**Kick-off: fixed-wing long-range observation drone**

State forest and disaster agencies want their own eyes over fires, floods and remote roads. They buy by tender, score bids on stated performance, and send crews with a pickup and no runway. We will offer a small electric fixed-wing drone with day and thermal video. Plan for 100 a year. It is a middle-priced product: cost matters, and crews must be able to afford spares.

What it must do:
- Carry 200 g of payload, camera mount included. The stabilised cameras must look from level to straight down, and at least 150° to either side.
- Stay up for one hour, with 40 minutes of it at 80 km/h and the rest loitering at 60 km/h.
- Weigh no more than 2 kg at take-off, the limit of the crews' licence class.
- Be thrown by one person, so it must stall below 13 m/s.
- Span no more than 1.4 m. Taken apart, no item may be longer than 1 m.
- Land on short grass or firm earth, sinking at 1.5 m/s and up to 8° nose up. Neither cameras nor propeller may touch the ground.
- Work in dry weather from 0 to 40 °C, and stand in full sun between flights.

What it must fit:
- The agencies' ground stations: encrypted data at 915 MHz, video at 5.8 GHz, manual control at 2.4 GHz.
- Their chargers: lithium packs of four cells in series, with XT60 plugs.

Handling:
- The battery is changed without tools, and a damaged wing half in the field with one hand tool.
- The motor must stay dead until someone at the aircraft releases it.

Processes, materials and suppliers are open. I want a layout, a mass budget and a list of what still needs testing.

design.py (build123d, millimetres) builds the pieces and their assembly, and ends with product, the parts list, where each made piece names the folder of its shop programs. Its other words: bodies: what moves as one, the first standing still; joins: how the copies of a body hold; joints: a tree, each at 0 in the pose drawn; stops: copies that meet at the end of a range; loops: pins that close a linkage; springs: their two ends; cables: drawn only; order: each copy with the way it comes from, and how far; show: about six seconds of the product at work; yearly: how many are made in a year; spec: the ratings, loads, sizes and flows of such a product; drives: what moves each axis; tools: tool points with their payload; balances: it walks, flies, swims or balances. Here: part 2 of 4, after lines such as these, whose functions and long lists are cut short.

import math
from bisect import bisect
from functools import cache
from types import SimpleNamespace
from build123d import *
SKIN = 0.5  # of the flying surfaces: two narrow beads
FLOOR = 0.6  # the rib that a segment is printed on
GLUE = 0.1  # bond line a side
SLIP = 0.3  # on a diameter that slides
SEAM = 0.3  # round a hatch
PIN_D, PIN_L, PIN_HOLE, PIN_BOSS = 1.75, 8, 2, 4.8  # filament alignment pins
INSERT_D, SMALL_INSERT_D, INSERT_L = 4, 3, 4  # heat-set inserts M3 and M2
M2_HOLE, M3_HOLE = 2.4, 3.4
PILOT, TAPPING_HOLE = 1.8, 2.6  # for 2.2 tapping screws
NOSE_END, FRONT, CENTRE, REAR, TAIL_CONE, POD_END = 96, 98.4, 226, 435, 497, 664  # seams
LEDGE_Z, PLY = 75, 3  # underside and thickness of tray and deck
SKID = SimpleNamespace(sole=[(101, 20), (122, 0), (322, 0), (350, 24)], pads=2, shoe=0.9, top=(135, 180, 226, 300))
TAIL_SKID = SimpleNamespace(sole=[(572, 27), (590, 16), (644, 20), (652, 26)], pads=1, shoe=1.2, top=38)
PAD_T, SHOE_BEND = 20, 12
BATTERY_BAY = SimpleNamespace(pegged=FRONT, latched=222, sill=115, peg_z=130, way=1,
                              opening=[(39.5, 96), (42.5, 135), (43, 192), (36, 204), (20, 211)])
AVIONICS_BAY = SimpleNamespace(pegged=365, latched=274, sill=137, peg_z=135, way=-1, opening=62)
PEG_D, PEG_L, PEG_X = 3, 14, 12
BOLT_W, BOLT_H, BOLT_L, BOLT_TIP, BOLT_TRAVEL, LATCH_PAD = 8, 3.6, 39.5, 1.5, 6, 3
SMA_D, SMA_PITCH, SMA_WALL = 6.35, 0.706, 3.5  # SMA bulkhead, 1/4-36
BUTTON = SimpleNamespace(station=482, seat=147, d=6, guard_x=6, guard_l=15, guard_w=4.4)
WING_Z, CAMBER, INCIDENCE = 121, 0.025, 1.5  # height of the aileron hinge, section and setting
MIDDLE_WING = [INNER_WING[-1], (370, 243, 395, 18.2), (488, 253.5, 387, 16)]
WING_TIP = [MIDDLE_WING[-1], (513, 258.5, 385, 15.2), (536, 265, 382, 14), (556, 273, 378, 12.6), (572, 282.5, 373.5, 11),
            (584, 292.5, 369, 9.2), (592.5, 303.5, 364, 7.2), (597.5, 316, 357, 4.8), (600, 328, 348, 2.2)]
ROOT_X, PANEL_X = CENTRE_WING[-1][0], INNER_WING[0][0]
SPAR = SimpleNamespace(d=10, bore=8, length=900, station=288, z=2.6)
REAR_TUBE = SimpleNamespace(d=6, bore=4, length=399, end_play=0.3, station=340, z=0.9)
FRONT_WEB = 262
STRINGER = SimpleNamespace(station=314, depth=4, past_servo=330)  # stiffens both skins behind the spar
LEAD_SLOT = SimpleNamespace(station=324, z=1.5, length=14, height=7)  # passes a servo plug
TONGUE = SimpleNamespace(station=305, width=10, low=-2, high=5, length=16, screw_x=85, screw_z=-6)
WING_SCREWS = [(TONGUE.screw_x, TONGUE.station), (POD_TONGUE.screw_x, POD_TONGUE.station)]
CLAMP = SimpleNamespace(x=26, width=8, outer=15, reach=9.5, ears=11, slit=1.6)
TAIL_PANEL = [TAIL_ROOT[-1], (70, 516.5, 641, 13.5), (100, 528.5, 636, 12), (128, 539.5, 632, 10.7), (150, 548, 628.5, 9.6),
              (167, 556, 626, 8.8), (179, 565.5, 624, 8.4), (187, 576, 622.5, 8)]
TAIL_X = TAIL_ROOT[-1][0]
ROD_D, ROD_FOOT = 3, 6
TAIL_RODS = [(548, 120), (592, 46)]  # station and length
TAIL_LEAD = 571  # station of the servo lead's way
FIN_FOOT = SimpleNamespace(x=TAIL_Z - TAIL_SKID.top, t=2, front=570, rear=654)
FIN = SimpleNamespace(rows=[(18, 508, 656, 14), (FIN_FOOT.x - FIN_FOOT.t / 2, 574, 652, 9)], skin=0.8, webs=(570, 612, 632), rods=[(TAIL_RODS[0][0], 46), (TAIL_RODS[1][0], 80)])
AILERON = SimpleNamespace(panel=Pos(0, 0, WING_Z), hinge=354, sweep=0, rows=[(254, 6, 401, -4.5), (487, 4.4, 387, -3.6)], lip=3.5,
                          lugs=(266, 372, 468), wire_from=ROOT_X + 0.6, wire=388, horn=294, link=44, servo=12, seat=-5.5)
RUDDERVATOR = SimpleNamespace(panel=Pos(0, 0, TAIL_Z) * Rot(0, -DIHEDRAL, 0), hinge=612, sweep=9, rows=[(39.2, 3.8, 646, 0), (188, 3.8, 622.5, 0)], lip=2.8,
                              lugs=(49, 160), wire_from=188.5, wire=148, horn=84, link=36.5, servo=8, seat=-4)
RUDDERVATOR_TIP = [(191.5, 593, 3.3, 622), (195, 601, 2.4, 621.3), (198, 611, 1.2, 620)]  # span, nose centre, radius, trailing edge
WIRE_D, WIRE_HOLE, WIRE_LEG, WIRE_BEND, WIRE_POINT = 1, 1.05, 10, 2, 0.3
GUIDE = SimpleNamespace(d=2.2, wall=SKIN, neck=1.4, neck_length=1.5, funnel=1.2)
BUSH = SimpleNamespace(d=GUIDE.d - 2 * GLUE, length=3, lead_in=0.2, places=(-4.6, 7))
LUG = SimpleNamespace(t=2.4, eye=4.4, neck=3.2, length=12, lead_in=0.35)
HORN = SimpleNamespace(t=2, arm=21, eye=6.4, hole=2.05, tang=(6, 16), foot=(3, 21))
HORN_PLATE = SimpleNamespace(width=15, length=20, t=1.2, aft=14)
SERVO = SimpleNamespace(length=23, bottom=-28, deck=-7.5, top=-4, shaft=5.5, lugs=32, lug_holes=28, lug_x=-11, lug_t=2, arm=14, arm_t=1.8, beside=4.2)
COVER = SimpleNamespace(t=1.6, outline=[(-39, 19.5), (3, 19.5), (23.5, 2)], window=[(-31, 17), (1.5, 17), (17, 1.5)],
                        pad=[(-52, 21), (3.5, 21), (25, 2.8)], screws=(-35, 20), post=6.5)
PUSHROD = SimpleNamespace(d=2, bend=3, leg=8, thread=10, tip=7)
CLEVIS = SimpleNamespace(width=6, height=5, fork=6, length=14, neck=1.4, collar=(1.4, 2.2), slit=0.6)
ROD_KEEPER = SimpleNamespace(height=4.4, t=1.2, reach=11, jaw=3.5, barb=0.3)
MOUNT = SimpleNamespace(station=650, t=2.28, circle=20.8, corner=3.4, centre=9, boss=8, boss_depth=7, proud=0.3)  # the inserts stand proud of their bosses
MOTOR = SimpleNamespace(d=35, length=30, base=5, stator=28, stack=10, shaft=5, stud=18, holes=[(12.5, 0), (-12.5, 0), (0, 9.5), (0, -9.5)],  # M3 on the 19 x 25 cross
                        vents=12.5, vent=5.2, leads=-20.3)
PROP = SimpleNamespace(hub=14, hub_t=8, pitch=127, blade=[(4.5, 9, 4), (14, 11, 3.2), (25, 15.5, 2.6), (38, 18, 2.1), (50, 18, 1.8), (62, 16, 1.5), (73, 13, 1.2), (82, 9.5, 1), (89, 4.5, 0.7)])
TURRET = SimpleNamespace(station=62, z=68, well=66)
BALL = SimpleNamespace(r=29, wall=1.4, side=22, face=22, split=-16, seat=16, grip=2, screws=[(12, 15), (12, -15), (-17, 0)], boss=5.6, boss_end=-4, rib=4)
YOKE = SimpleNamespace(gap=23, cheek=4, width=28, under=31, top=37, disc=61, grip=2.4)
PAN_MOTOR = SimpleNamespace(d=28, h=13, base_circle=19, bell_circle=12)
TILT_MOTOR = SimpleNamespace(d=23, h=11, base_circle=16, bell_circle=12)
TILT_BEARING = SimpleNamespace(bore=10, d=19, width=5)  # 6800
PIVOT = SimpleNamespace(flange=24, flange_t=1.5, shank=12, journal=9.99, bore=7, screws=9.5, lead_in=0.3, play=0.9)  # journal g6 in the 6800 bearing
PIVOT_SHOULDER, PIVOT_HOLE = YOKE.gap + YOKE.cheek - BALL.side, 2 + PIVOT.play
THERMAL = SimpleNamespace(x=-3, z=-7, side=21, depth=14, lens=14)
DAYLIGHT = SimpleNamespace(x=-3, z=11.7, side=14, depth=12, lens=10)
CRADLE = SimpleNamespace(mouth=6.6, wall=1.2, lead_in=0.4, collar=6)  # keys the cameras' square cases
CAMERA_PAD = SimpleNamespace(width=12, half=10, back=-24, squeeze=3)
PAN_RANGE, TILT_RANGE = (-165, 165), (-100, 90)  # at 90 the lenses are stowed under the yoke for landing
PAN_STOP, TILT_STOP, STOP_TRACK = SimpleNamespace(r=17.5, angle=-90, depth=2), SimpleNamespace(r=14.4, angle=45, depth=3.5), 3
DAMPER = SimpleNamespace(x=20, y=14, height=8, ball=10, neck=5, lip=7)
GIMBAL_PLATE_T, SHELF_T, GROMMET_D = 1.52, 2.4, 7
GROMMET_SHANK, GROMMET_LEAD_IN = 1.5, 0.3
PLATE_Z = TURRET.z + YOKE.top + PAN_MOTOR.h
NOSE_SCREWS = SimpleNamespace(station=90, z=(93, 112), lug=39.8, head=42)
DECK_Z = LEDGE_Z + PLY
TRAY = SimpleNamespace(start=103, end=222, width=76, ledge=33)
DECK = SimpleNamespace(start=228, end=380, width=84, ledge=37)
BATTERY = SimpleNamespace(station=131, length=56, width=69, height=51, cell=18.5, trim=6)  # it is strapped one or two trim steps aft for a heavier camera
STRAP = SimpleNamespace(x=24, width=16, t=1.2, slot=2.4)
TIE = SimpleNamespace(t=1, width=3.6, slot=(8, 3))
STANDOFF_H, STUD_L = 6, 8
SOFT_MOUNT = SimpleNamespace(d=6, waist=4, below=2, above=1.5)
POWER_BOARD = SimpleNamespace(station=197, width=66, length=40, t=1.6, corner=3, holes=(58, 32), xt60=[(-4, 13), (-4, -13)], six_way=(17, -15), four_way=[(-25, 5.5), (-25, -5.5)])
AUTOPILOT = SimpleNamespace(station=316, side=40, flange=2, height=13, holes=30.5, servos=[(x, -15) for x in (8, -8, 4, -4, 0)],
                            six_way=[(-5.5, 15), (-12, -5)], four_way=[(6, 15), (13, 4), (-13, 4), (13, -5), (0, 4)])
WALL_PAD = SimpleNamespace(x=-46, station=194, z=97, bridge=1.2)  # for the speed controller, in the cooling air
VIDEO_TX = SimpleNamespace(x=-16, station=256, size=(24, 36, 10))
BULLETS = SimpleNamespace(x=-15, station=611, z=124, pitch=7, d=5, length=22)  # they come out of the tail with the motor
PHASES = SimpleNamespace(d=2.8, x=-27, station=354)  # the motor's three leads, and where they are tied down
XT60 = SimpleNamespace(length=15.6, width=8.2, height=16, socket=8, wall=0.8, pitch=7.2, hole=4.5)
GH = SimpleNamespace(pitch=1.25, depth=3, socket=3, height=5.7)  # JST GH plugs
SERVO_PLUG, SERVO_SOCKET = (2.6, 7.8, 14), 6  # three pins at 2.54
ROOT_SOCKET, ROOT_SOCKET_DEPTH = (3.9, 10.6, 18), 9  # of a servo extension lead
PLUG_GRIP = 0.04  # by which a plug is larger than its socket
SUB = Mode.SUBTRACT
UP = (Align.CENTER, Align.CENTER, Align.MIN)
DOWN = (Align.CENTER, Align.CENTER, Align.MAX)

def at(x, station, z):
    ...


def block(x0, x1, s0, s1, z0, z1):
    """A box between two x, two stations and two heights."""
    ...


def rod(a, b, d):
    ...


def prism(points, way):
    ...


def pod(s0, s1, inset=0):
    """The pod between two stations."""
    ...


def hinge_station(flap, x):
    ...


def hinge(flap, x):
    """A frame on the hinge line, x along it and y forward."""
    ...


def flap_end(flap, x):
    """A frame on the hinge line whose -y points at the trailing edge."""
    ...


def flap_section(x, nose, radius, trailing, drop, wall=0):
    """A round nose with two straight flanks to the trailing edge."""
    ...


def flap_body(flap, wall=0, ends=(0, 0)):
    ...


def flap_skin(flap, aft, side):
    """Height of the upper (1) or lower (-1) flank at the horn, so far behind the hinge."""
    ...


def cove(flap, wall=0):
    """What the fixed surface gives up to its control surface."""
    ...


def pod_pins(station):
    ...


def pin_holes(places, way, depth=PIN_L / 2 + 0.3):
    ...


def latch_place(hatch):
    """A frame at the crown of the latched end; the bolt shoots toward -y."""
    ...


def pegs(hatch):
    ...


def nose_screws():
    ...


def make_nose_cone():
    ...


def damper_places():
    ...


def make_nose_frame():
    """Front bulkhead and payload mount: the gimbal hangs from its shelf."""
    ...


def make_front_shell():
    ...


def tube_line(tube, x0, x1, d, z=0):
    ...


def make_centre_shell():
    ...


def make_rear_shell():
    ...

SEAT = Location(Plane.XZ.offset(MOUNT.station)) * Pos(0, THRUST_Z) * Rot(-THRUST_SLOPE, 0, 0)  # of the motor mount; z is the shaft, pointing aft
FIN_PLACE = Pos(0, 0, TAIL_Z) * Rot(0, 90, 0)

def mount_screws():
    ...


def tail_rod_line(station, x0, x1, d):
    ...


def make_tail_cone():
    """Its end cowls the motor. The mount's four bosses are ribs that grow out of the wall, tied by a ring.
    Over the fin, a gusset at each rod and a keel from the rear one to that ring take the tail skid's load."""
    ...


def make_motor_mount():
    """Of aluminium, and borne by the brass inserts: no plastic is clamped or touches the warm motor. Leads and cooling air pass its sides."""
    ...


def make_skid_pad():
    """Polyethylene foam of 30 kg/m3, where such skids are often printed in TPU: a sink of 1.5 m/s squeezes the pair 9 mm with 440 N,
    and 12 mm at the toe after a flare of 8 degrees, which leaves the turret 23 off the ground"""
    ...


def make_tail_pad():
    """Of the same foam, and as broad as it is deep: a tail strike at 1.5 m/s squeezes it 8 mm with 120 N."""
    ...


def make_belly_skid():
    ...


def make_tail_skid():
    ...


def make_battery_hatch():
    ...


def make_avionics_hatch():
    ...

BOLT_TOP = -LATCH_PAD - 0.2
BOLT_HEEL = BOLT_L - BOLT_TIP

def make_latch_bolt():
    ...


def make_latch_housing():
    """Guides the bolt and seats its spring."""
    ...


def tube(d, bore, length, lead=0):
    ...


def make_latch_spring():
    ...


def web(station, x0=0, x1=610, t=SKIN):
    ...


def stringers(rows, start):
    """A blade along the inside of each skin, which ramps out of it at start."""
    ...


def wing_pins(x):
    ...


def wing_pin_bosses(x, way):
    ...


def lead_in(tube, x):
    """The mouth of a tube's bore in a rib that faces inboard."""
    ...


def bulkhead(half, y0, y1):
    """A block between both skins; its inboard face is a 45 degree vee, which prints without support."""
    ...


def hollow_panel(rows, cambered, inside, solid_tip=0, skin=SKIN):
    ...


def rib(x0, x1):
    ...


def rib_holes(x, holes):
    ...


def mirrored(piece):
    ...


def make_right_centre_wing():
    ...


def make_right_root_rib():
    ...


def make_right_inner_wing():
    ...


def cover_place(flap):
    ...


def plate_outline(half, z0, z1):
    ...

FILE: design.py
def hinge_fittings(flap):
    """What a fixed surface has inside for its control surface: cove wall, lug sockets, servo frame and screw posts."""
    posts = [prism([(x - 2.6 - COVER.post, -half, 0), (x - 2.6, -half, COVER.post), (x + 2.6, -half, COVER.post), (x + 2.6, -half, 0)], (0, 2 * half, 0)) for x, half in zip(COVER.screws, (2.6, 6.4))]
    return [*cove(flap, SKIN), *(hinge(flap, x) * bulkhead(2.4, 0, LUG.length + 2.6) for x in flap.lugs), *(cover_place(flap) * body for body in (plate_outline(COVER.pad, -10, 2), *posts))]


def hinge_cuts(flap):
    socket = block(-LUG.t / 2 - GLUE, LUG.t / 2 + GLUE, -LUG.length, 0, -LUG.neck / 2 - GLUE, LUG.neck / 2 + GLUE)
    return [*cove(flap), *(hinge(flap, x) * socket for x in flap.lugs), cover_place(flap) * plate_outline([(x + math.copysign(SEAM, x), y + SEAM) for x, y in COVER.outline], -10, 0),
            cover_place(flap) * plate_outline(COVER.window, -1, COVER.post + 0.1), *(cover_place(flap) * rod((x, 0, -1), (x, 0, COVER.post + 0.1), PILOT) for x in COVER.screws)]


@cache
def make_right_middle_wing():
    x0, x1 = MIDDLE_WING[0][0], MIDDLE_WING[-1][0]
    inside = [rib(x0 - 1, x0 + FLOOR), web(FRONT_WEB), web(SPAR.station), web(REAR_TUBE.station, AILERON.lugs[-1]), tube_line(SPAR, 0, 610, SPAR.d + SLIP + 2 * SKIN),
              *stringers(MIDDLE_WING, STRINGER.past_servo), *hinge_fittings(AILERON), *wing_pin_bosses(x0, 1), *wing_pin_bosses(x1, -1)]
    with BuildPart() as part:
        add(hollow_panel(MIDDLE_WING, True, inside))
        for body in hinge_cuts(AILERON):
            add(body, mode=SUB)
        add([tube_line(SPAR, 0, 610, SPAR.d + SLIP), *rib_holes(x0, [(251, 0.5, 8), (273.5, 2, 11), (307.5, 2, 10), (LEAD_SLOT.station, 2.5, 9)])], mode=SUB)
        add(lead_in(SPAR, x0), mode=SUB)
        add(pin_holes(wing_pins(x0) + wing_pins(x1), (1, 0, 0)), mode=SUB)
    return part.part


@cache
def make_right_wing_tip():
    x0 = WING_TIP[0][0]
    inside = [rib(x0 - 1, x0 + FLOOR), web(SPAR.station, x1=560), web(REAR_TUBE.station), *wing_pin_bosses(x0, 1)]
    with BuildPart() as part:
        add(hollow_panel(WING_TIP, True, inside, solid_tip=12))
        add(rib_holes(x0, [(275, 1.5, 9), (302, 2, 10), (323, 1.5, 8), (351, 0, 4)]), mode=SUB)
        add(pin_holes(wing_pins(x0), (1, 0, 0)), mode=SUB)
    return part.part


@cache
def make_right_tail_panel():
    inside = [rib(TAIL_X - 1, TAIL_X + FLOOR), web(TAIL_RODS[0][0], x1=TAIL_RODS[0][1] + ROD_FOOT + 2), web(TAIL_RODS[1][0], x1=TAIL_RODS[1][1] + ROD_FOOT + 2), *hinge_fittings(RUDDERVATOR),
              *(tail_rod_line(station, 0, ROD_FOOT + length + 2, ROD_D + 1.6) for station, length in TAIL_RODS)]
    with BuildPart() as part:
        add(hollow_panel(TAIL_PANEL, False, inside, solid_tip=15))
        for body in hinge_cuts(RUDDERVATOR):
            add(body, mode=SUB)
        add([tail_rod_line(station, 0, ROD_FOOT + length + 0.5, ROD_D + 2 * GLUE) for station, length in TAIL_RODS], mode=SUB)
        add(rib_holes(TAIL_X, [(528, 0, 8), (TAIL_LEAD, 1, 9)]), mode=SUB)  # the second passes the servo's plug
    return part.part


def make_ventral_fin():
    """Glued under the tail cone on two rods, which meet the tail's rods on the axis; its broad foot carries the tail skid."""
    inside = [rib(FIN_FOOT.x - FIN_FOOT.t, FIN_FOOT.x), *(web(station, t=FIN.skin) for station in FIN.webs)]
    for station, length in FIN.rods:  # each socket ends in a cone, and so grows out of its web in the print
        end = ROD_FOOT + length + 1
        inside += [web(station, t=FIN.skin), tail_rod_line(station, 0, end, ROD_D + 2), Solid.make_cone(ROD_D / 2 + 1, 0.2, 4, Plane(at(end, station, 0), z_dir=(1, 0, 0)))]
    with BuildPart() as part:
        add(hollow_panel(FIN.rows, False, inside, skin=FIN.skin))
        with BuildSketch(Plane.YZ.offset(FIN_FOOT.x)):
            with Locations((-(FIN_FOOT.front + FIN_FOOT.rear) / 2, 0)):
                RectangleRounded(FIN_FOOT.rear - FIN_FOOT.front, PAD_T, 2)
        extrude(amount=-FIN_FOOT.t)
        add(FIN_PLACE.inverse() * pod(TAIL_CONE, POD_END, -GLUE), mode=SUB)
        add([tail_rod_line(station, 0, ROD_FOOT + length + 0.5, ROD_D + 2 * GLUE) for station, length in FIN.rods], mode=SUB)
    return part.part


def wire_place(flap):
    """A hinge wire can be drawn out by its bent leg: an aileron's at the root of the wing panel, a ruddervator's at its tip."""
    return hinge(flap, flap.wire_from) * Rot(0, 0 if flap is AILERON else 180, 0)


def wire_bore(flap):
    """The guide with the necks that seat the bushes, along x from the surface's root."""
    wide, narrow, outline = GUIDE.d / 2, GUIDE.neck / 2, []
    neck = [(0, wide), (0, narrow), (GUIDE.neck_length, narrow), (GUIDE.neck_length + GUIDE.funnel, wide)]
    for x in flap.lugs:
        lug = (x - flap.rows[0][0]) / math.cos(math.radians(flap.sweep))
        outline += [(lug + BUSH.places[0] - along, r) for along, r in neck[::-1]] + [(lug + BUSH.places[1] + BUSH.length + along, r) for along, r in neck]
    return Solid.revolve(Face(Wire.make_polygon([(-3, 0), (-3, wide), *outline, (260, wide), (260, 0)])), 360, Axis.X)


def control_surface(flap, tip=None):
    """A hollow surface that turns on a wire; the notches for the hinge lugs have roofs that print without support."""
    root, web_at, half = hinge(flap, flap.rows[0][0]), LUG.eye / 2 + 0.4, LUG.t / 2 + 0.4
    notches = [hinge(flap, x) * prism([(-half, -web_at, -9), (half, -web_at, -9), (half + 12, 10 - web_at, -9), (-half, 10 - web_at, -9)], (0, 0, 18)) for x in flap.lugs]
    with BuildPart() as room:
        add(flap_body(flap, SKIN, (1.5, -FLOOR / 2)))
        for body in (block(-9, 260, web_at, web_at + SKIN, -20, 20), block(-9, 260, 0, web_at, -SKIN / 2, SKIN / 2), rod((-9, 0, 0), (260, 0, 0), GUIDE.d + 2 * GUIDE.wall)):
            add(root * body, mode=SUB)
        add(hinge(flap, flap.horn) * bulkhead(2.2, -web_at - SKIN / 2, -HORN.tang[1] - 2), mode=SUB)
        add(flap_end(flap, flap.rows[-1][0]) * bulkhead(FLOOR, -60, 10), mode=SUB)
        add([Pos(1.2, 0, 0) * notch for notch in notches], mode=SUB)
        add([hinge(flap, x) * block(0, BUSH.places[1] + 1.2, web_at, -9, -9, 9) for x in flap.lugs], mode=SUB)
        add(hinge(flap, flap.lugs[-1] + 14) * rod((0, 0.2 - web_at, 1.6), (0, -web_at - 1, 1.6), 1.6))  # vents the last cell of the nose
    with BuildPart() as part:
        add(flap_body(flap))
        add(room.part, mode=SUB)
        add(notches, mode=SUB)
        add([hinge(flap, x) * block(0, BUSH.places[1], -9, 0, -GUIDE.d / 2 - 0.1, GUIDE.d / 2 + 0.1) for x in flap.lugs], mode=SUB)  # the guide's mouth in the roof is cut square
        if tip:
            add(tip)
            add(wire_place(flap) * block(-14, WIRE_D / 2 + GLUE, 0, WIRE_LEG + 0.5, -WIRE_D / 2 - GLUE, WIRE_D / 2 + GLUE), mode=SUB)  # for the wire's leg
        add(root * wire_bore(flap), mode=SUB)
        add(root * rod((-3, -WIRE_LEG, -0.5), (5, -WIRE_LEG, -0.5), 2), mode=SUB)  # vent
        add(hinge(flap, flap.horn) * block(-HORN.t / 2 - GLUE, HORN.t / 2 + GLUE, HORN.tang[0] - GLUE, HORN.tang[1] + GLUE, -20, 20 if flap is AILERON else 1.2), mode=SUB)
    return part.part


@cache
def make_right_aileron():
    return control_surface(AILERON)


@cache
def make_right_ruddervator():
    x, radius, trailing, _ = RUDDERVATOR.rows[-1]
    return control_surface(RUDDERVATOR, Solid.make_loft([flap_section(*row, 0) for row in [(x, hinge_station(RUDDERVATOR, x), radius, trailing), *RUDDERVATOR_TIP]]))


def make_left_centre_wing():
    return mirrored(make_right_centre_wing())


def make_left_root_rib():
    return mirrored(make_right_root_rib())


def make_left_inner_wing():
    return mirrored(make_right_inner_wing())


def make_left_middle_wing():
    return mirrored(make_right_middle_wing())


def make_left_wing_tip():
    return mirrored(make_right_wing_tip())


def make_left_tail_panel():
    return mirrored(make_right_tail_panel())


def make_left_aileron():
    return mirrored(make_right_aileron())


def make_left_ruddervator():
    return mirrored(make_right_ruddervator())


# ================================================================ hinges and linkages
def linkage(flap):
    """Frames of a servo and its linkage; arm and horn stand square to the pushrod."""
    shaft_z = flap.seat + flap.servo / 2
    lean = math.degrees(math.atan2(shaft_z, flap.link) + math.asin((HORN.arm - SERVO.arm) / math.hypot(flap.link, shaft_z)))
    servo = hinge(flap, flap.horn) * Pos(SERVO.beside, flap.link, shaft_z)
    clevis = hinge(flap, flap.horn) * Rot(lean, 0, 0) * Pos(0, 0, -HORN.arm)
    length = math.sqrt(flap.link**2 + shaft_z**2 - (HORN.arm - SERVO.arm) ** 2)
    return SimpleNamespace(lean=lean, length=length, servo=servo, arm=servo * Rot(lean, 0, 0), clevis=clevis, elbow=clevis * Pos(SERVO.beside, length, 0))


def make_hinge_lug():
    with BuildPart() as part:
        with BuildSketch(Plane.YZ) as side:
            Rectangle(LUG.length, LUG.neck, align=(Align.MIN, Align.CENTER))
            chamfer(side.vertices().group_by(Axis.X)[-1], 0.5)
            Circle(LUG.eye / 2)
            Circle(WIRE_HOLE / 2, mode=SUB)
        extrude(amount=LUG.t / 2, both=True)
        chamfer(part.edges().filter_by(GeomType.CIRCLE).sort_by(SortBy.RADIUS)[:2], LUG.lead_in)
    return part.part


def make_hinge_bush():
    """Glued in on a waxed wire, which sets all bushes of a surface in line."""
    with BuildPart() as part:
        Cylinder(BUSH.d / 2, BUSH.length, align=UP)
        Cylinder(WIRE_HOLE / 2, BUSH.length, align=UP, mode=SUB)
        chamfer(part.edges().filter_by(GeomType.CIRCLE).sort_by(SortBy.RADIUS)[:2], BUSH.lead_in)
    return part.part


def bent_wire(d, radius, *corners, point=0):
    with BuildPart() as part:
        with BuildLine() as path:
            FilletPolyline(*corners, radius=radius)
        with BuildSketch(Plane(corners[0], z_dir=Vector(corners[1]) - Vector(corners[0]))):
            Circle(d / 2)
        sweep(path=path.line)
        if point:
            chamfer([edge for face in part.faces().filter_by(GeomType.PLANE) for edge in face.edges()], point)
    return part.part


def make_aileron_hinge_wire():
    return bent_wire(WIRE_D, WIRE_BEND, (AILERON.wire, 0, 0), (0, 0, 0), (0, -WIRE_LEG, 0), point=WIRE_POINT)


def make_ruddervator_hinge_wire():
    return bent_wire(WIRE_D, WIRE_BEND, (RUDDERVATOR.wire, 0, 0), (0, 0, 0), (0, -WIRE_LEG, 0), point=WIRE_POINT)


def pushrod(flap):
    """Threaded M2 for the clevis, and bent square through the servo arm."""
    length = linkage(flap).length
    return bent_wire(PUSHROD.d, PUSHROD.bend, (0, PUSHROD.tip, 0), (0, length, 0), (PUSHROD.leg, length, 0))


def make_aileron_pushrod():
    return pushrod(AILERON)


def make_ruddervator_pushrod():
    return pushrod(RUDDERVATOR)


def horn_eye(flap):
    lean = math.radians(linkage(flap).lean)
    return Vector(HORN.arm * math.sin(lean), -HORN.arm * math.cos(lean))


def horn(flap, tops):
    eye = horn_eye(flap)
    (front, back), (toe, heel) = HORN.tang, HORN.foot
    under = lambda aft: (-aft, flap_skin(flap, aft, -1) - GLUE)
    with BuildPart() as part:
        with BuildSketch(Plane.YZ):
            Polygon(under(toe), under(front), (-front, tops[0]), (-back, tops[1]), under(back), under(heel), (-heel, under(heel)[1] - 1.5),
                    eye + Vector(-0.6, -0.8) * (HORN.eye / 2), eye + Vector(0.8, 0.6) * (HORN.eye / 2), align=None)
            with Locations(eye):
                Circle(HORN.eye / 2)
                Circle(HORN.hole / 2, mode=SUB)
        extrude(amount=HORN.t / 2, both=True)
    return part.part


def make_aileron_horn():
    return horn(AILERON, [flap_skin(AILERON, aft, 1) + HORN_PLATE.t for aft in HORN.tang])


def make_ruddervator_horn():
    return horn(RUDDERVATOR, (1, 1))


def horn_plate_place():
    slope = math.degrees(math.atan(flap_skin(AILERON, 0, 1) - flap_skin(AILERON, 1, 1)))
    return hinge(AILERON, AILERON.horn) * Pos(0, -HORN_PLATE.aft, flap_skin(AILERON, HORN_PLATE.aft, 1) + GLUE) * Rot(slope, 0, 0)


def make_horn_plate():
    with BuildPart() as part:
        with BuildSketch():
            RectangleRounded(HORN_PLATE.width, HORN_PLATE.length, 3)
            with Locations((0, HORN_PLATE.aft - sum(HORN.tang) / 2 - 0.1)):
                Rectangle(HORN.t + 2 * GLUE, HORN.tang[1] - HORN.tang[0] + 1, mode=SUB)
        extrude(amount=HORN_PLATE.t)
    return part.part


def make_servo_cover():
    """Hatch and cradle in one: the servo is glued between its cheeks."""
    with BuildPart() as part:
        add(plate_outline(COVER.outline, -COVER.t, 0))
        for side in (1, -1):
            add(block(SERVO.lug_x - 5, SERVO.lug_x + 5, side * (SERVO.length / 2 + GLUE), side * (SERVO.lugs / 2 + 0.4), 0, 4))
        add(block(SERVO.lug_x - SERVO.lug_t / 2 - GLUE, SERVO.lug_x + SERVO.lug_t / 2 + GLUE, -20, 20, 0, 5), mode=SUB)
        with BuildSketch():
            SlotOverall(SERVO.lugs + 1, SERVO.arm_t + 1.2, rotation=90)
            with Locations(*[(x, 0) for x in COVER.screws]):
                Circle(TAPPING_HOLE / 2)
        extrude(amount=-COVER.t, mode=SUB)
    return part.part


def servo_case(thick):
    front = SERVO.length / 2 - SERVO.shaft
    with BuildPart() as part:
        with BuildSketch(Plane.YZ.offset(SERVO.bottom)):
            with Locations((-SERVO.shaft, 0)):
                RectangleRounded(SERVO.length, thick, 1)
        extrude(amount=SERVO.deck - SERVO.bottom)
        with BuildSketch(Plane.YZ.offset(SERVO.lug_x - SERVO.lug_t / 2)):
            with Locations((-SERVO.shaft, 0)):
                RectangleRounded(SERVO.lugs, thick, 1)
                with GridLocations(SERVO.lug_holes, 0, 2, 1):
                    Circle(1, mode=SUB)
        extrude(amount=SERVO.lug_t)
        with BuildSketch(Plane.YZ.offset(SERVO.deck)):  # tower over the output and the idler gear
            Circle(min(front, thick / 2) - 0.2)
            with Locations((-4.5, 0)):
                SlotOverall(9, 5)
        extrude(amount=SERVO.top - SERVO.deck)
        add(rod((SERVO.top - 7, 0, 0), (SERVO.top, 0, 0), 4.86), mode=SUB)
    return part.part


def make_wing_servo():
    return servo_case(AILERON.servo)


def make_tail_servo():
    return servo_case(RUDDERVATOR.servo)


def make_servo_arm():
    """The servo's output: spline, arm and its screw."""
    with BuildPart() as part:
        with BuildSketch(Plane.YZ):
            Polygon((-3.2, 0), (-2.5, -SERVO.arm), (2.5, -SERVO.arm), (3.2, 0), align=None)
            with Locations((0, -SERVO.arm)):
                Circle(2.5)
                Circle(PUSHROD.d / 2 + 0.03, mode=SUB)
        extrude(amount=SERVO.arm_t / 2, both=True)
        add([rod((SERVO.top + 0.2, 0, 0), (SERVO.arm_t / 2, 0, 0), 6.8), rod((SERVO.top - 6.9, 0, 0), (0, 0, 0), 4.8), rod((0, 0, 0), (2.2, 0, 0), 4)])
    return part.part


def make_clevis():
    with BuildPart() as part:
        with BuildSketch(Plane.YZ):
            with Locations((CLEVIS.fork / 2, 0)):
                SlotOverall(CLEVIS.fork + CLEVIS.height, CLEVIS.height)
            Circle(PUSHROD.d / 2, mode=SUB)
        extrude(amount=CLEVIS.width / 2, both=True)
        with BuildSketch(Plane.YZ.offset(CLEVIS.collar[0])):  # snaps into the neck of the pin
            Circle(PUSHROD.d / 2)
            Circle(CLEVIS.neck / 2, mode=SUB)
        extrude(amount=CLEVIS.collar[1] - CLEVIS.collar[0])
        add(rod((0, CLEVIS.fork, 0), (0, CLEVIS.length, 0), 4.4))
        Box(HORN.t + 0.3, 2 * CLEVIS.fork, 8, mode=SUB)
        Box(CLEVIS.width, 2 * CLEVIS.fork, CLEVIS.slit, align=(Align.MIN, Align.CENTER, Align.CENTER), mode=SUB)  # the collar's cheek opens for the pin's tip
        add(rod((0, 0, 0), (0, CLEVIS.length, 0), PUSHROD.d), mode=SUB)
    return part.part


def make_clevis_pin():
    r, neck, half, (a, b) = PUSHROD.d / 2, CLEVIS.neck / 2, CLEVIS.width / 2, CLEVIS.collar
    with BuildPart() as part:
        with BuildSketch():
            Polygon((-half - 0.5, 0), (half, 0), (half, neck), (b + 0.2, r), (b, r), (b, neck), (a, neck), (a, r), (-half, r), (-half, 1.6), (-half - 0.5, 1.6), align=None)
        revolve(axis=Axis.X)
    return part.part


def make_rod_keeper():
    """Goes over the pushrod's leg outside the servo arm, and snaps on its run."""
    face, half = SERVO.arm_t / 2 + 0.2, ROD_KEEPER.height / 2
    with BuildPart() as part:
        with BuildSketch(Plane.YZ.offset(face)):
            Circle(half)
            Rectangle(ROD_KEEPER.reach, ROD_KEEPER.height, align=(Align.MAX, Align.CENTER))
            Circle(PUSHROD.d / 2 + 0.03, mode=SUB)
        extrude(amount=ROD_KEEPER.t)
        with BuildSketch(Plane.XZ.offset(ROD_KEEPER.reach)):
            with Locations((face, 0)):
                Rectangle(face + SERVO.beside + PUSHROD.d, ROD_KEEPER.height, align=(Align.MAX, Align.CENTER))
            with Locations((-SERVO.beside, 0)):
                Circle(PUSHROD.d / 2, mode=SUB)
                Rectangle(8, PUSHROD.d - 2 * ROD_KEEPER.barb, mode=SUB)
                Polygon((-1.2, 0.7), (-2.1, 1.2), (-2.1, -1.2), (-1.2, -0.7), align=None, mode=SUB)
        extrude(amount=-ROD_KEEPER.jaw)
    return part.part


def make_spar_clamp():
    """A slit collar that keeps the spar centred."""
    with BuildPart() as part:
        with BuildSketch(Plane.YZ):
            Circle(CLAMP.outer / 2)
            with Locations((0, CLAMP.ears / 2)):
                Rectangle(CLAMP.reach + 4.5, CLAMP.ears / 2 + CLAMP.outer / 2, align=Align.MAX)
            Circle(SPAR.d / 2, mode=SUB)
            Rectangle(20, CLAMP.slit, align=(Align.MAX, Align.CENTER), mode=SUB)
        extrude(amount=CLAMP.width / 2, both=True)
        with Locations((0, -CLAMP.reach)):
            Cylinder(M3_HOLE / 2, 20, mode=SUB)
        with BuildSketch(Plane.XY.offset(-CLAMP.ears / 2)):  # trap for an M3 locknut
            with Locations((0, -CLAMP.reach)):
                RegularPolygon(2.85, 6, major_radius=False, rotation=30)
        extrude(amount=-5, mode=SUB)
    return part.part


# ================================================================ motor and propeller; z is the shaft, pointing aft
def make_motor_stator():
    with BuildPart() as part:
        Cylinder(MOTOR.d / 2, MOTOR.base, align=UP)
        chamfer(part.edges().filter_by(GeomType.CIRCLE).sort_by(Axis.Z)[0], 0.6)
        Cylinder(6, MOTOR.length - 7, align=UP)
        with Locations((MOTOR.leads - 2, 0, MOTOR.base)):  # the sleeve in which its leads leave the base
            Box(7, 3 * PHASES.d + 1.6, MOTOR.base - 1, align=(Align.MIN, Align.CENTER, Align.MAX))
        with BuildSketch(Plane.XY.offset(MOTOR.base + 5)):  # twelve wound teeth
            Circle(MOTOR.stator / 2)
            with PolarLocations(MOTOR.stator / 2 - 3, 12):
                Rectangle(6.2, 1.2, mode=SUB)
        extrude(amount=MOTOR.stack)
        Cylinder(MOTOR.shaft / 2 + 0.03, MOTOR.length, align=UP, mode=SUB)
        Cylinder(4.3, 1.6, align=UP, mode=SUB)
        with Locations(*MOTOR.holes):
            Cylinder(1.5, MOTOR.base, align=UP, mode=SUB)
        with PolarLocations(MOTOR.vents, 4, 45):
            Cylinder(MOTOR.vent / 2, MOTOR.base, align=UP, mode=SUB)
    return part.part


def make_motor_bell():
    r, end, shaft = MOTOR.d / 2, MOTOR.length, MOTOR.shaft / 2
    with BuildPart() as part:
        with BuildSketch(Plane.XZ):  # shaft with its circlip, cap, flux ring and magnets
            Polygon((0, 0.5), (4, 0.5), (4, 1.5), (shaft, 1.5), (shaft, end - 6.9), (4.5, end - 6.9), (4.5, end - 4), (r - 3.5, end - 4), (r - 1.4, end - 7), (r - 1.4, MOTOR.base + MOTOR.stack + 6),
                    (MOTOR.stator / 2 + 0.3, MOTOR.base + MOTOR.stack + 6), (MOTOR.stator / 2 + 0.3, MOTOR.base + 4), (r - 1.4, MOTOR.base + 4), (r - 1.4, MOTOR.base + 0.6), (r, MOTOR.base + 0.6),
                    (r, end - 5), (r - 4, end - 1), (7, end - 1), (7, end), (shaft, end), (shaft, end + MOTOR.stud - 0.5), (shaft - 0.5, end + MOTOR.stud), (0, end + MOTOR.stud), align=None)
        revolve(axis=Axis.Z)
        with Locations((0, 0, end - 2.5)):
            with PolarLocations(10.4, 6):
                Cylinder(2.8, 5, mode=SUB)
    return part.part


def make_propeller():
    """A pusher: its round leading edges face the motor."""
    sections = []
    for radius, chord, thick in PROP.blade:
        angle = min(math.degrees(math.atan2(PROP.pitch, 2 * math.pi * radius)), 1.6 * radius + 16)
        place = Location(Plane.XZ.offset(-radius)) * Pos(0, PROP.hub_t / 2 + 0.3) * Rot(0, 0, angle)
        sections.append(place * Wire([Edge.make_spline([(chord / 2, 0), (-chord / 8, side * thick / 2), (-chord / 2, 0)], [(-1, side * 0.4), (-0.2, -side)]) for side in (1, -1)]))
    with BuildPart() as part:
        Cylinder(PROP.hub / 2, PROP.hub_t, align=UP)
        with PolarLocations(0, 2):
            add(Solid.make_loft(sections))
        Cylinder(MOTOR.shaft / 2 + 0.02, PROP.hub_t, align=UP, mode=SUB)
    return part.part


# ================================================================ gimbal; the origin is where pan and tilt cross
def bolt_circle(d):
    return [Rot(0, 0, 45 + 90 * k) * Pos(d / 2, 0) for k in range(4)]


def stop_place(stop):
    return Rot(0, 0, stop.angle) * Pos(stop.r, 0)


def stop_track(stop, travel, floor):
    """The arc in which a stop screw runs while the piece turns through its travel; it rises from floor along z."""
    short = math.degrees((STOP_TRACK - 2) / 2 / stop.r)
    with BuildPart() as part:
        with BuildSketch(Plane.XY.offset(floor)):
            SlotArc(Edge.make_circle(stop.r, start_angle=stop.angle - travel[1] + short, end_angle=stop.angle - travel[0] - short), STOP_TRACK)
        extrude(amount=stop.depth)
    return part.part


def gimbal_stator(motor):
    """z = 0 is the bell's face, z = h the base."""
    with BuildPart() as part:
        with BuildSketch(Plane.XZ):
            Polygon((3.53, 3.6), (motor.d / 2 - 2.6, 3.6), (motor.d / 2 - 2.6, motor.h - 4.2), (5, motor.h - 4.2), (5, motor.h - 3.6), (motor.d / 2, motor.h - 3.6), (motor.d / 2, motor.h),
                    (4.5, motor.h), (4.5, motor.h - 1.5), (3.53, motor.h - 1.5), align=None)
        revolve(axis=Axis.Z)
        with Locations(*[Pos(0, 0, motor.h) * place for place in bolt_circle(motor.base_circle)]):
            Cylinder(1, 4.1, align=DOWN, mode=SUB)
    return part.part


def gimbal_rotor(motor):
    r = motor.d / 2
    with BuildPart() as part:
        with BuildSketch(Plane.XZ):
            Polygon((2.5, 0), (r - 0.6, 0), (r, 0.6), (r, motor.h - 4), (r - 2.3, motor.h - 4), (r - 2.3, 3.1), (4.5, 3.1), (4.5, 3.55), (3.5, 3.55), (3.5, motor.h - 1.45),
                    (4.3, motor.h - 1.45), (4.3, motor.h - 0.5), (2.5, motor.h - 0.5), align=None)
        revolve(axis=Axis.Z)
        with Locations(*bolt_circle(motor.bell_circle)):
            Cylinder(1, 3.1, align=UP, mode=SUB)
    return part.part


def make_gimbal_plate():
    """Floats on the dampers; the pan motor's leads come down through the notches in its sides."""
    with BuildPart() as part:
        with BuildSketch():
            RectangleRounded(2 * DAMPER.x + 10, 2 * DAMPER.y + 10, 5)
            with Locations(stop_place(PAN_STOP)):
                Circle(3.5)
            with GridLocations(2 * DAMPER.x + 14, 0, 2, 1):
                Circle(7, mode=SUB)
            Circle(GROMMET_D / 2, mode=SUB)
            with Locations(*damper_places()):
                Circle(DAMPER.neck / 2, mode=SUB)
            with Locations(*bolt_circle(PAN_MOTOR.base_circle), stop_place(PAN_STOP)):
                Circle(M2_HOLE / 2, mode=SUB)
        extrude(amount=GIMBAL_PLATE_T)
    return part.part


def make_grommet():
    """Has a flange on top only, which is glued to the plate; its shank lines the hole and ends 0.5 clear of the pan motor's turning shaft."""
    r, t = GROMMET_D / 2, GIMBAL_PLATE_T
    shank, end = r - GLUE, t - GROMMET_SHANK
    with BuildPart() as part:
        with BuildSketch(Plane.XZ):
            Polygon((r - 1, end), (shank - GROMMET_LEAD_IN, end), (shank, end + GROMMET_LEAD_IN), (shank, t), (r + 1.5, t), (r + 1, t + 0.8), (r - 1, t + 0.8), align=None)
        revolve(axis=Axis.Z)
    return part.part


def make_damper():
    top, neck, lip = DAMPER.height + GIMBAL_PLATE_T, DAMPER.neck / 2, DAMPER.lip / 2
    with BuildPart() as part:
        with BuildSketch(Plane.XZ):
            with BuildLine():
                Polyline((lip, DAMPER.height), (neck, DAMPER.height), (neck, top), (lip, top), (neck, top + 1.2), (1.5, top + 1.2),
                         (1.5, -SHELF_T - 1.2), (neck, -SHELF_T - 1.2), (lip, -SHELF_T), (neck, -SHELF_T), (neck, 0), (lip, 0))
                ThreePointArc((lip, 0), (DAMPER.ball / 2, DAMPER.height / 2), (lip, DAMPER.height))
            make_face()
        revolve(axis=Axis.Z)
    return part.part

def make_gimbal_yoke():
    outside = YOKE.gap + YOKE.cheek
    with BuildPart() as part:
        with BuildSketch(Plane.YZ):
            Circle(YOKE.width / 2)
            Rectangle(YOKE.width, YOKE.top, align=(Align.CENTER, Align.MIN))
        extrude(amount=outside, both=True)
        add(block(-YOKE.gap, YOKE.gap, -20, 20, -20, YOKE.under), mode=SUB)
        with Locations((0, 0, YOKE.top)):
            Cylinder(YOKE.disc / 2, 1.2, align=DOWN)
            Cylinder(PAN_STOP.r + STOP_TRACK / 2 + 1.2, PAN_STOP.depth + 1, align=DOWN)
            Cylinder(3, 8, align=DOWN, mode=SUB)
            with Locations(*bolt_circle(PAN_MOTOR.bell_circle)):
                Cylinder(M2_HOLE / 2, 8, align=DOWN, mode=SUB)
                with Locations((0, 0, -YOKE.grip)):
                    Cylinder(2.3, 8, align=DOWN, mode=SUB)
        add(block(-outside, outside, -1.1, 1.1, YOKE.under - 2, YOKE.top - PAN_STOP.depth - 1), mode=SUB)  # groove for the leads
        add(stop_track(PAN_STOP, PAN_RANGE, YOKE.top - PAN_STOP.depth), mode=SUB)
        with Locations(Plane.YZ.offset(YOKE.gap)):
            with Locations(*bolt_circle(TILT_MOTOR.base_circle)):
                Cylinder(M2_HOLE / 2, 8, align=UP, mode=SUB)
                with Locations((0, 0, YOKE.grip)):
                    Cylinder(2.3, 8, align=UP, mode=SUB)
            with Locations((0, 9.5)):
                Cylinder(2, 8, align=UP, mode=SUB)
        with Locations(Plane.YZ.offset(-outside)):
            Cylinder((PIVOT.shank + PIVOT.play) / 2, YOKE.cheek, align=UP, mode=SUB)
            with Locations((PIVOT.screws, 0), (-PIVOT.screws, 0), stop_place(TILT_STOP)):
                Cylinder(SMALL_INSERT_D / 2, YOKE.cheek, align=UP, mode=SUB)
    return part.part


def make_tilt_pivot():
    """A hollow stub axle: the cameras' leads run through it. z = 0 is the face that bears on the yoke.
    It has play in the yoke and on its screws, which are tightened last: the bearing sets it in line with the motor, free of preload."""
    with BuildPart() as part:
        Cylinder(PIVOT.flange / 2, PIVOT.flange_t, align=DOWN)
        Cylinder(PIVOT.shank / 2, PIVOT_SHOULDER, align=UP)
        Cylinder(PIVOT.journal / 2, PIVOT_SHOULDER + TILT_BEARING.width, align=UP)
        chamfer(part.edges().filter_by(GeomType.CIRCLE).sort_by(Axis.Z)[-1], PIVOT.lead_in)
        Cylinder(PIVOT.bore / 2, 40, mode=SUB)
        with GridLocations(0, 2 * PIVOT.screws, 1, 2):
            Cylinder(PIVOT_HOLE / 2, 8, mode=SUB)
    return part.part


def ball(inset, y0, y1):
    with BuildPart() as part:
        Sphere(BALL.r - inset, rotation=(90, 0, 0))
        add(block(inset - BALL.side, BALL.side - inset, -y0, -y1, -40, 40), mode=Mode.INTERSECT)
    return part.part


def cap_screws():
    return [Location(Plane.XZ.offset(BALL.grip - BALL.split)) * Pos(x, z) for x, z in BALL.screws]


TILT_FACE = YOKE.gap - TILT_MOTOR.h
BALL_RIM = math.sqrt(BALL.r**2 - BALL.split**2)


def make_camera_ball():
    """The motor's bell and the bearing each have a pilot. The cameras' cases are keyed in square pockets, and seat on the shoulders of their lenses."""
    seat, case = TILT_BEARING.width - BALL.side, BALL.seat - CRADLE.collar + SLIP
    with BuildPart() as room:
        add(ball(BALL.wall, BALL.split - 1, BALL.face - BALL.wall))
        add(rod((0, BALL.split - 1, 0), (0, BALL.split + 2, 0), 2 * (BALL_RIM - 1.2)) & block(BALL.wall - BALL.side, BALL.side - BALL.wall, 0, 30, -30, 30))
        add([rod((TILT_FACE - YOKE.grip, 0, 0), (30, 0, 0), TILT_MOTOR.d + 4.4), rod((-30, 0, 0), (seat + 1.2, 0, 0), TILT_BEARING.d + 4.4)], mode=SUB)
        add(rod((-30, 0, 0), (TILT_STOP.depth + 1 - BALL.side, 0, 0), 2 * TILT_STOP.r + STOP_TRACK + 2), mode=SUB)
        for camera in (THERMAL, DAYLIGHT):
            half = camera.side / 2 + GLUE + CRADLE.wall
            add(block(camera.x - half, TILT_FACE, -CRADLE.mouth, -30, camera.z - half, camera.z + half), mode=SUB)
        for x, z in BALL.screws:
            add(rod((x, -20, z), (x, BALL.boss_end, z), BALL.boss), mode=SUB)
            if z:  # a rib ties the boss to the wall over its whole length, and ramps up to it in the print
                out = math.copysign(BALL.r - abs(z), z)
                corners = [(-20, z), (BALL.boss_end, z), (BALL.boss_end + abs(out), z + out), (-20, z + out)]
                add(prism([(x - BALL.rib / 2, *corner) for corner in corners], (BALL.rib, 0, 0)), mode=SUB)
    with BuildPart() as part:
        add(ball(0, BALL.split, BALL.face))
        add(room.part, mode=SUB)
        with Locations(Plane.YZ.offset(TILT_FACE)):
            Cylinder(TILT_MOTOR.d / 2 + GLUE, 20, align=UP, mode=SUB)
            with Locations((0, 0, 2.5)):
                Cone(TILT_MOTOR.d / 2 + GLUE, TILT_MOTOR.d / 2 + 0.8, 0.7, align=UP, mode=SUB)
            with Locations((0, 0, 3.2)):
                Cylinder(TILT_MOTOR.d / 2 + 0.8, 20, align=UP, mode=SUB)
            with Locations(*bolt_circle(TILT_MOTOR.bell_circle)):
                Cylinder(M2_HOLE / 2, YOKE.grip, align=DOWN, mode=SUB)
        add([rod((-30, 0, 0), (seat, 0, 0), TILT_BEARING.d + 2 * GLUE), rod((-30, 0, 0), (seat + 3.2, 0, 0), TILT_BEARING.d - 2)], mode=SUB)
        add(Location(Plane.YZ) * stop_track(TILT_STOP, TILT_RANGE, -BALL.side), mode=SUB)
        for camera in (THERMAL, DAYLIGHT):
            add([rod((camera.x, y, camera.z), (camera.x, end, camera.z), camera.lens + more) for y, end, more in ((BALL.seat, 30, SLIP), (case, BALL.seat, 3))], mode=SUB)
            for y, play in ((CRADLE.mouth, GLUE + CRADLE.lead_in), (CRADLE.mouth + 2 * CRADLE.lead_in, GLUE), (case, GLUE)):
                with BuildSketch(Plane.XZ.offset(-y)):
                    with Locations((camera.x, camera.z)):
                        Rectangle(camera.side + 2 * play, camera.side + 2 * play)
            loft(ruled=True, mode=SUB)
        with Locations(*cap_screws()):
            Cylinder(PILOT / 2, 7.5, align=DOWN, mode=SUB)
    return part.part


def make_camera_cap():
    with BuildPart() as room:
        add(ball(BALL.wall, CAMERA_PAD.back, BALL.split + 1))
        for x, z in BALL.screws:
            add(rod((x, -40, z), (x, -4, z), 7), mode=SUB)
    with BuildPart() as part:
        add(ball(0, -40, BALL.split))
        add(rod((0, -40, 0), (0, 0, 0), 2 * BALL_RIM - 0.8), mode=Mode.INTERSECT)
        add(room.part, mode=SUB)
        with Locations(*cap_screws()):
            Cylinder(TAPPING_HOLE / 2, 8, mode=SUB)
            Cylinder(2.4, 12, align=UP, mode=SUB)
    return part.part


def make_camera_pad():
    """Foam in the cap that presses both cameras to their seats, drawn unsqueezed; x is the line of sight and y up."""
    thermal, daylight = (BALL.seat - CRADLE.collar - camera.depth + CAMERA_PAD.squeeze for camera in (THERMAL, DAYLIGHT))
    step, half = DAYLIGHT.z - DAYLIGHT.side / 2, CAMERA_PAD.half
    with BuildPart() as part:
        with BuildSketch():
            Polygon((CAMERA_PAD.back, -half), (thermal, -half), (thermal, step), (daylight, step), (daylight, half + 4), (CAMERA_PAD.back, half), align=None)
        extrude(amount=CAMERA_PAD.width)
    return part.part


def camera(size):
    """z is the line of sight; z = 0 is the shoulder of the lens."""
    with BuildPart() as part:
        Cylinder(size.lens / 2, BALL.face - BALL.seat - 0.3, align=UP)
        Cylinder(size.lens / 2 + 1.2, CRADLE.collar, align=DOWN)
        with BuildSketch(Plane.XY.offset(-CRADLE.collar)):
            RectangleRounded(size.side, size.side, 1.5)
        extrude(amount=-size.depth)
        with Locations((0, 0, BALL.face - BALL.seat - 0.3)):
            Cylinder(size.lens / 2 - 1.2, 0.8, align=DOWN, mode=SUB)
    return part.part


# ================================================================ decks and equipment
def board_holes(station, across, along):
    return [(x * across / 2, -station + y * along / 2) for x in (-1, 1) for y in (-1, 1)]


POWER_HOLES = board_holes(POWER_BOARD.station, *POWER_BOARD.holes)
AUTOPILOT_HOLES = board_holes(AUTOPILOT.station, AUTOPILOT.holes, AUTOPILOT.holes)
LEAD_WAY = BATTERY.station + 2 * BATTERY.trim + BATTERY.length / 2 + 3


def make_battery_tray():
    """The straps go through a row of slots ahead of the battery and behind it; in its foremost place they go round the tray's edge."""
    reach = BATTERY.length / 2 + STRAP.slot / 2
    rows = [BATTERY.station + side * reach + k * BATTERY.trim for side in (-1, 1) for k in range(3)][1:]
    with BuildPart() as part:
        with BuildSketch():
            with Locations((0, -(TRAY.start + TRAY.end) / 2)):
                RectangleRounded(TRAY.width, TRAY.end - TRAY.start, 2)
            with Locations(*[(side * STRAP.x, -station) for station in rows for side in (1, -1)]):
                SlotOverall(STRAP.width + STRAP.slot, STRAP.slot, mode=SUB)
            with Locations((0, -LEAD_WAY)):  # for the gimbal's supply
                SlotOverall(14, 5, mode=SUB)
            with Locations((0, -BATTERY.station - BATTERY.trim)):
                RectangleRounded(20, 50, 5, mode=SUB)
            with Locations((0, -POWER_BOARD.station)):
                RectangleRounded(44, 32, 5, mode=SUB)
            with Locations(*POWER_HOLES):
                Circle(M3_HOLE / 2, mode=SUB)
        extrude(amount=PLY)
    return part.part


def make_avionics_deck():
    with BuildPart() as part:
        with BuildSketch():
            with Locations((0, -(DECK.start + DECK.end) / 2)):
                RectangleRounded(DECK.width, DECK.end - DECK.start, 2)
            with Locations((VIDEO_TX.x, -VIDEO_TX.station)):  # air reaches its underside
                RectangleRounded(14, 26, 5, mode=SUB)
            with Locations((0, -AUTOPILOT.station)):
                RectangleRounded(20, 40, 5, mode=SUB)
                with GridLocations(56, 0, 2, 1):
                    SlotOverall(48, 13, rotation=90, mode=SUB)
            for unit, width in ((PHASES, 3 * PHASES.d), (VIDEO_TX, VIDEO_TX.size[0])):
                with Locations((unit.x, -unit.station)):
                    with GridLocations(width + TIE.slot[1], 0, 2, 1):
                        SlotOverall(*TIE.slot, rotation=90, mode=SUB)
            with Locations((19, -DECK.end + 20)):
                RectangleRounded(30, 26, 5, mode=SUB)
            with Locations(*AUTOPILOT_HOLES):
                Circle(M3_HOLE / 2, mode=SUB)
        extrude(amount=PLY)
    return part.part


def make_battery():
    """Eight 18650 cells lie crosswise in a sleeve, nested three, two and three; the protection board fills the waist."""
    with BuildPart() as part:
        with BuildSketch(Plane.YZ):
            RectangleRounded(BATTERY.length, BATTERY.height, BATTERY.cell / 2)
        extrude(amount=BATTERY.width / 2, both=True)
        chamfer(part.faces().filter_by(Axis.X).edges(), 0.8)
    return part.part


def band(width, height, t, broad, radius):
    """A strap or tie round a plate and what lies on it, whose shoulders have the radius."""
    with BuildPart() as part:
        for grow, mode in ((t, Mode.ADD), (0, SUB)):
            with BuildSketch(Plane.XZ) as loop:
                Rectangle(width + 2 * grow, height + 2 * grow)
                if radius + grow:
                    fillet(loop.vertices().group_by(Axis.Y)[-1], radius + grow)
                if grow:
                    fillet(loop.vertices().group_by(Axis.Y)[0], grow)
            extrude(amount=broad / 2, both=True, mode=mode)
    return part.part


def tie(width, height, radius=0):
    """z = 0 is the underside of what it goes round."""
    with BuildPart() as part:
        with Locations((0, 0, height / 2)):
            add(band(width, height, TIE.t, TIE.width, radius))
    return part.part


def make_board_standoff():
    """M3, male below and female above."""
    with BuildPart() as part:
        with BuildSketch():
            RegularPolygon(2.75, 6, major_radius=False)
        extrude(amount=STANDOFF_H)
        Cylinder(1.5, STUD_L, align=DOWN)
        with Locations((0, 0, STANDOFF_H)):
            Cylinder(1.5, 5, align=DOWN, mode=SUB)
    return part.part


def make_soft_mount():
    """A grommet in the autopilot's hole; its screw goes through into a standoff. z = 0 is the autopilot's underside."""
    with BuildPart() as part:
        Cylinder(SOFT_MOUNT.d / 2, SOFT_MOUNT.below, align=DOWN)
        Cylinder(SOFT_MOUNT.waist / 2, AUTOPILOT.flange, align=UP)
        with Locations((0, 0, AUTOPILOT.flange)):
            Cylinder(SOFT_MOUNT.d / 2, SOFT_MOUNT.above, align=UP)
        Cylinder(1.5, 20, mode=SUB)
    return part.part


def module(size, fins=0):
    with BuildPart() as part:
        Box(*size, align=UP)
        fillet(part.edges().filter_by(Axis.Z), 1.5)
        if fins:
            with Locations((0, 0, size[2])):
                with GridLocations(3.5, 0, fins, 1):
                    Box(2, size[1] - 6, 3, align=DOWN, mode=SUB)
    return part.part


def make_power_board():
    with BuildPart() as part:
        with BuildSketch():
            RectangleRounded(POWER_BOARD.width, POWER_BOARD.length, POWER_BOARD.corner)
            with GridLocations(*POWER_BOARD.holes, 2, 2):
                Circle(1.6, mode=SUB)
            with Locations(*POWER_BOARD.xt60):
                with GridLocations(XT60.pitch, 0, 2, 1):
                    Circle(XT60.hole / 2, mode=SUB)
        extrude(amount=POWER_BOARD.t)
    return part.part


def gh_width(ways):
    return GH.pitch * (ways + 1)


def make_autopilot():
    side, height = AUTOPILOT.side, AUTOPILOT.height
    with BuildPart() as part:
        with BuildSketch():
            RectangleRounded(side, side, 4)
            with GridLocations(AUTOPILOT.holes, AUTOPILOT.holes, 2, 2):
                Circle(SOFT_MOUNT.waist / 2, mode=SUB)
        extrude(amount=AUTOPILOT.flange)
        with BuildSketch():
            RectangleRounded(side, 23, 1.5)
            RectangleRounded(23, side, 1.5)
        extrude(amount=height)
        with BuildSketch(Plane.XY.offset(height)):
            with Locations(*AUTOPILOT.servos):
                Rectangle(*SERVO_PLUG[:2])
        extrude(amount=-SERVO_SOCKET, mode=SUB)
        with BuildSketch(Plane.XY.offset(height)):
            for ways, places in ((6, AUTOPILOT.six_way), (4, AUTOPILOT.four_way)):
                with Locations(*places):
                    Rectangle(gh_width(ways), GH.depth)
        extrude(amount=-GH.socket, mode=SUB)
    return part.part


def plug(width, depth, height):
    with BuildPart() as part:
        Box(width + PLUG_GRIP, depth + PLUG_GRIP, height, align=UP)
        chamfer(part.edges().group_by(Axis.Z)[0], 0.3)
    return part.part


def make_root_socket():
    with BuildPart() as part:
        Box(*ROOT_SOCKET, align=DOWN)
        Box(*SERVO_PLUG[:2], ROOT_SOCKET_DEPTH, align=DOWN, mode=SUB)
    return part.part


def gh_socket(ways):
    with BuildPart() as part:
        Box(gh_width(ways) + 2, GH.depth + 1.3, GH.socket + 1, align=UP)
        with Locations((0, 0, 1)):
            Box(gh_width(ways), GH.depth, GH.socket, align=UP, mode=SUB)
    return part.part


def xt60(board_half):
    """The two cut corners key it."""
    socket = ((0, 0, XT60.height, Mode.ADD), (XT60.wall, XT60.height - XT60.socket, XT60.height, SUB))
    nose_and_grip = ((XT60.wall - PLUG_GRIP / 2, -XT60.socket, 0, Mode.ADD), (0, 0, XT60.socket, Mode.ADD))
    with BuildPart() as part:
        for inset, z0, z1, mode in socket if board_half else nose_and_grip:
            with BuildSketch(Plane.XY.offset(z0)) as face:
                Rectangle(XT60.length - 2 * inset, XT60.width - 2 * inset)
                chamfer(face.vertices().group_by(Axis.X)[0], 2.4 - 0.6 * inset)
            extrude(amount=z1 - z0, mode=mode)
        if board_half:
            with GridLocations(XT60.pitch, 0, 2, 1):
                Cylinder(XT60.hole / 2 - 0.1, 3, align=DOWN)
    return part.part


def make_antenna_jack():
    with BuildPart() as part:
        with BuildSketch(Plane.XY.offset(-SMA_WALL)):
            RegularPolygon(4, 6, major_radius=False)
        extrude(amount=-2)
        with Locations((0, 0, -SMA_WALL)):
            Cylinder(SMA_D / 2, 11, align=UP)
            Cylinder(1.8, 7, align=DOWN)
    return part.part


def make_antenna_nut():
    with BuildPart() as part:
        with BuildSketch():
            RegularPolygon(4, 6, major_radius=False)
            Circle(SMA_D / 2, mode=SUB)
        extrude(amount=2)
    return part.part


def make_antenna():
    with BuildPart() as part:
        Cylinder(4.6, 8, align=UP)
        Cone(4, 3, 22, align=UP)
        fillet(part.edges().filter_by(GeomType.CIRCLE).sort_by(Axis.Z)[-1], 2.5)
        Cylinder(SMA_D / 2, 5.5, align=UP, mode=SUB)
    return part.part


def make_arming_button():
    with BuildPart() as part:
        Cylinder(BUTTON.d / 2, 9, align=DOWN)
        Cylinder(BUTTON.d / 2 + 0.6, 1.5, align=UP)
        Cylinder(2.4, 4, align=UP)
        fillet(part.edges().filter_by(GeomType.CIRCLE).sort_by(Axis.Z)[-1], 0.8)
    return part.part


# ================================================================ standard parts
def screw(d, length, head_d, head_h, point=0):
    with BuildPart() as part:
        with BuildSketch(Plane.XZ):
            with BuildLine():
                tip = [(0.2, -length), (d / 2, point - length)] if point else [(0.38 * d, -length), (d / 2, 0.12 * d - length)]
                Polyline((0.24 * head_d, head_h), (0, head_h), (0, -length), *tip, (d / 2, 0), (head_d / 2, 0), (head_d / 2, 0.25 * head_h))
                RadiusArc((head_d / 2, 0.25 * head_h), (0.24 * head_d, head_h), -0.45 * head_d)
            make_face()
        revolve(axis=Axis.Z)
        with BuildSketch(Plane.XY.offset(head_h)):
            if d == 3:
                RegularPolygon(1, 6, major_radius=False)
            else:
                Rectangle(1.8, 0.5)
                Rectangle(0.5, 1.8)
        extrude(amount=-1, mode=SUB)
    return part.part


def heat_set_insert(d, outer):
    with BuildPart() as part:
        Cylinder(outer / 2, INSERT_L, align=DOWN)
        Cylinder(d / 2, INSERT_L, align=DOWN, mode=SUB)
    return part.part


def nut(d, flats, height):
    with BuildPart() as part:
        with BuildSketch():
            RegularPolygon(flats / 2, 6, major_radius=False)
            Circle(d / 2, mode=SUB)
        extrude(amount=height)
    return part.part


def locknut(d, flats, hexagon, height):
    with BuildPart() as part:
        add(nut(d, flats, hexagon))
        with Locations((0, 0, hexagon)):
            Cone(0.47 * flats, 0.4 * flats, height - hexagon, align=UP)
        Cylinder(d / 2, height, align=UP, mode=SUB)
    return part.part


# ================================================================ places
WING, TAIL = AILERON.panel, RUDDERVATOR.panel
FLAPS = (AILERON, RUDDERVATOR)
ALONG_X, ALONG_Y, OVER = Rot(0, 90, 0), Rot(-90, 0, 0), Rot(0, 180, 0)
HALF_TURN = Rot(0, 0, 180)
GIMBAL = Pos(at(0, TURRET.station, TURRET.z))
PAN_FACE = GIMBAL * Pos(0, 0, YOKE.top)
TILT = GIMBAL * Location(Plane.YZ.offset(TILT_FACE))
PIVOT_FACE = GIMBAL * Pos(-YOKE.gap - YOKE.cheek, 0, 0) * ALONG_X
TILT_STOP_PLACE = GIMBAL * Location(Plane.YZ.offset(-YOKE.gap - YOKE.cheek)) * stop_place(TILT_STOP) * OVER
PAN_STOP_PLACE = Pos(at(0, TURRET.station, PLATE_Z)) * Pos(stop_place(PAN_STOP).position)
THRUST = SEAT * Pos(0, 0, MOUNT.t)
SKID_PLACE, TAIL_SKID_PLACE = (Location(Plane.YZ.offset(-skid.pads * PAD_T / 2)) for skid in (SKID, TAIL_SKID))
ON_WALL = Pos(at(WALL_PAD.x, WALL_PAD.station, WALL_PAD.z)) * ALONG_X
POWER = Pos(at(0, POWER_BOARD.station, DECK_Z + STANDOFF_H + POWER_BOARD.t))
PILOT_Z = DECK_Z + STANDOFF_H + SOFT_MOUNT.below
PILOT_TOP = Pos(at(0, AUTOPILOT.station, PILOT_Z + AUTOPILOT.height))
ROOT_MOUTH = Pos(at(ROOT_X, LEAD_SLOT.station, LEAD_SLOT.z)) * ALONG_X
BULLET_Z = [BULLETS.z + k * BULLETS.pitch for k in (-1, 0, 1)]
CLAMPS = [Pos(at(side * CLAMP.x, SPAR.station, WING_Z + SPAR.z)) for side in (1, -1)]
HATCHES = (BATTERY_BAY, AVIONICS_BAY)


def other_side(place):
    (x, y, z), (a, b, c) = place.position, place.orientation
    return Location((-x, y, z), (a, -b, -c))


def both(flap, place=Location(), flip=Location()):
    """A place in the right panel and its twin in the left; flip turns a piece that serves both sides."""
    return [flap.panel * place, other_side(flap.panel * place) * flip]


def every(place_of, flip=Location()):
    """Right aileron, left aileron, right ruddervator, left ruddervator."""
    return [place for flap in FLAPS for place in both(flap, place_of(flap), flip)]


def wing_screws(z):
    """Right and left outer panel, then right and left centre wing; z points down."""
    return [place for x, station in WING_SCREWS for place in both(AILERON, Pos(at(x, station, z)) * OVER)]


def on_deck(unit):
    return Pos(at(unit.x, unit.station, DECK_Z))


def pin_places():
    pod_joints = [Pos(p) * Pos(0, -PIN_L / 2 if s != FRONT else FRONT - NOSE_END - PIN_L, 0) * ALONG_Y for s in (FRONT, CENTRE, REAR, TAIL_CONE) for p in pod_pins(s)]
    wing_joints = ((MIDDLE_WING[0][0], PIN_L / 2), (MIDDLE_WING[-1][0], PIN_L / 2), (PANEL_X, PANEL_X - ROOT_X - 0.2))
    return pod_joints + [both(AILERON, Pos(p) * Pos(-inboard, 0, 0) * ALONG_X)[side] for side in (0, 1) for x, inboard in wing_joints for p in wing_pins(x)]


if __name__ == "__main__":
    m3x6, m3x8, m3x10, m3x16 = (screw(3, length, 5.7, 1.65) for length in (6, 8, 10, 16))
    m2x5, tapping = screw(2, 5, 4, 1.6), screw(2.2, 6.5, 4.2, 1.8, 1.8)
    insert, m3_nut = heat_set_insert(3, INSERT_D), locknut(3, 5.5, 2.4, 4)
    pin, peg, lug, bush, cover, arm = tube(PIN_D, 0, PIN_L), tube(PEG_D, 0, PEG_L, 0.4), make_hinge_lug(), make_hinge_bush(), make_servo_cover(), make_servo_arm()
    six_way, four_way = plug(gh_width(6), GH.depth, GH.height), plug(gh_width(4), GH.depth, GH.height)
    assembly = Compound(children=[
        Location() * make_centre_shell(),  # Centre shell-1
        Location() * make_front_shell(),  # Front shell-1
        Location() * make_rear_shell(),  # Rear shell-1
        Location() * make_tail_cone(),  # Tail cone-1
        Location() * make_nose_frame(),  # Nose frame-1
        Location() * make_nose_cone(),  # Nose cone-1
        SEAT * make_motor_mount(),  # Motor mount-1
        *[SKID_PLACE * Pos(0, 0, k * PAD_T) * make_skid_pad() for k in range(SKID.pads)],  # Skid pad
        SKID_PLACE * make_belly_skid(),  # Belly skid-1
        FIN_PLACE * make_ventral_fin(),  # Ventral fin-1
        TAIL_SKID_PLACE * make_tail_pad(),  # Tail pad-1
        TAIL_SKID_PLACE * make_tail_skid(),  # Tail skid-1
        FIN_PLACE * Pos(at(ROD_FOOT, FIN.rods[0][0], 0)) * ALONG_X * tube(ROD_D, 0, FIN.rods[0][1], 0.3),  # Front fin rod-1
        FIN_PLACE * Pos(at(ROD_FOOT, FIN.rods[1][0], 0)) * ALONG_X * tube(ROD_D, 0, FIN.rods[1][1], 0.3),  # Rear fin rod-1
        *[place * pin for place in pin_places()],  # Alignment pin
        *[place * insert for place in nose_screws() + mount_screws() + wing_screws(TONGUE.low)],  # Insert
        *[place * Pos(0, 0, NOSE_SCREWS.head - NOSE_SCREWS.lug) * m3x8 for place in nose_screws()],  # Nose screw, nylon patch
        *[place * Pos(0, 0, MOUNT.t) * m3x6 for place in mount_screws()],  # Mount screw, nylon patch
        Location() * make_battery_hatch(),  # Battery hatch-1
        Location() * make_avionics_hatch(),  # Avionics hatch-1
        *[place * Pos(0, 0, -PEG_L / 2) * peg for hatch in HATCHES for place in pegs(hatch)],  # Hatch peg
        *[latch_place(hatch) * make_latch_bolt() for hatch in HATCHES],  # Latch bolt
        *[latch_place(hatch) * make_latch_housing() for hatch in HATCHES],  # Latch housing
        *[latch_place(hatch) * Pos(0, BOLT_HEEL, BOLT_TOP - BOLT_H / 2) * ALONG_Y * make_latch_spring() for hatch in HATCHES],  # Latch spring
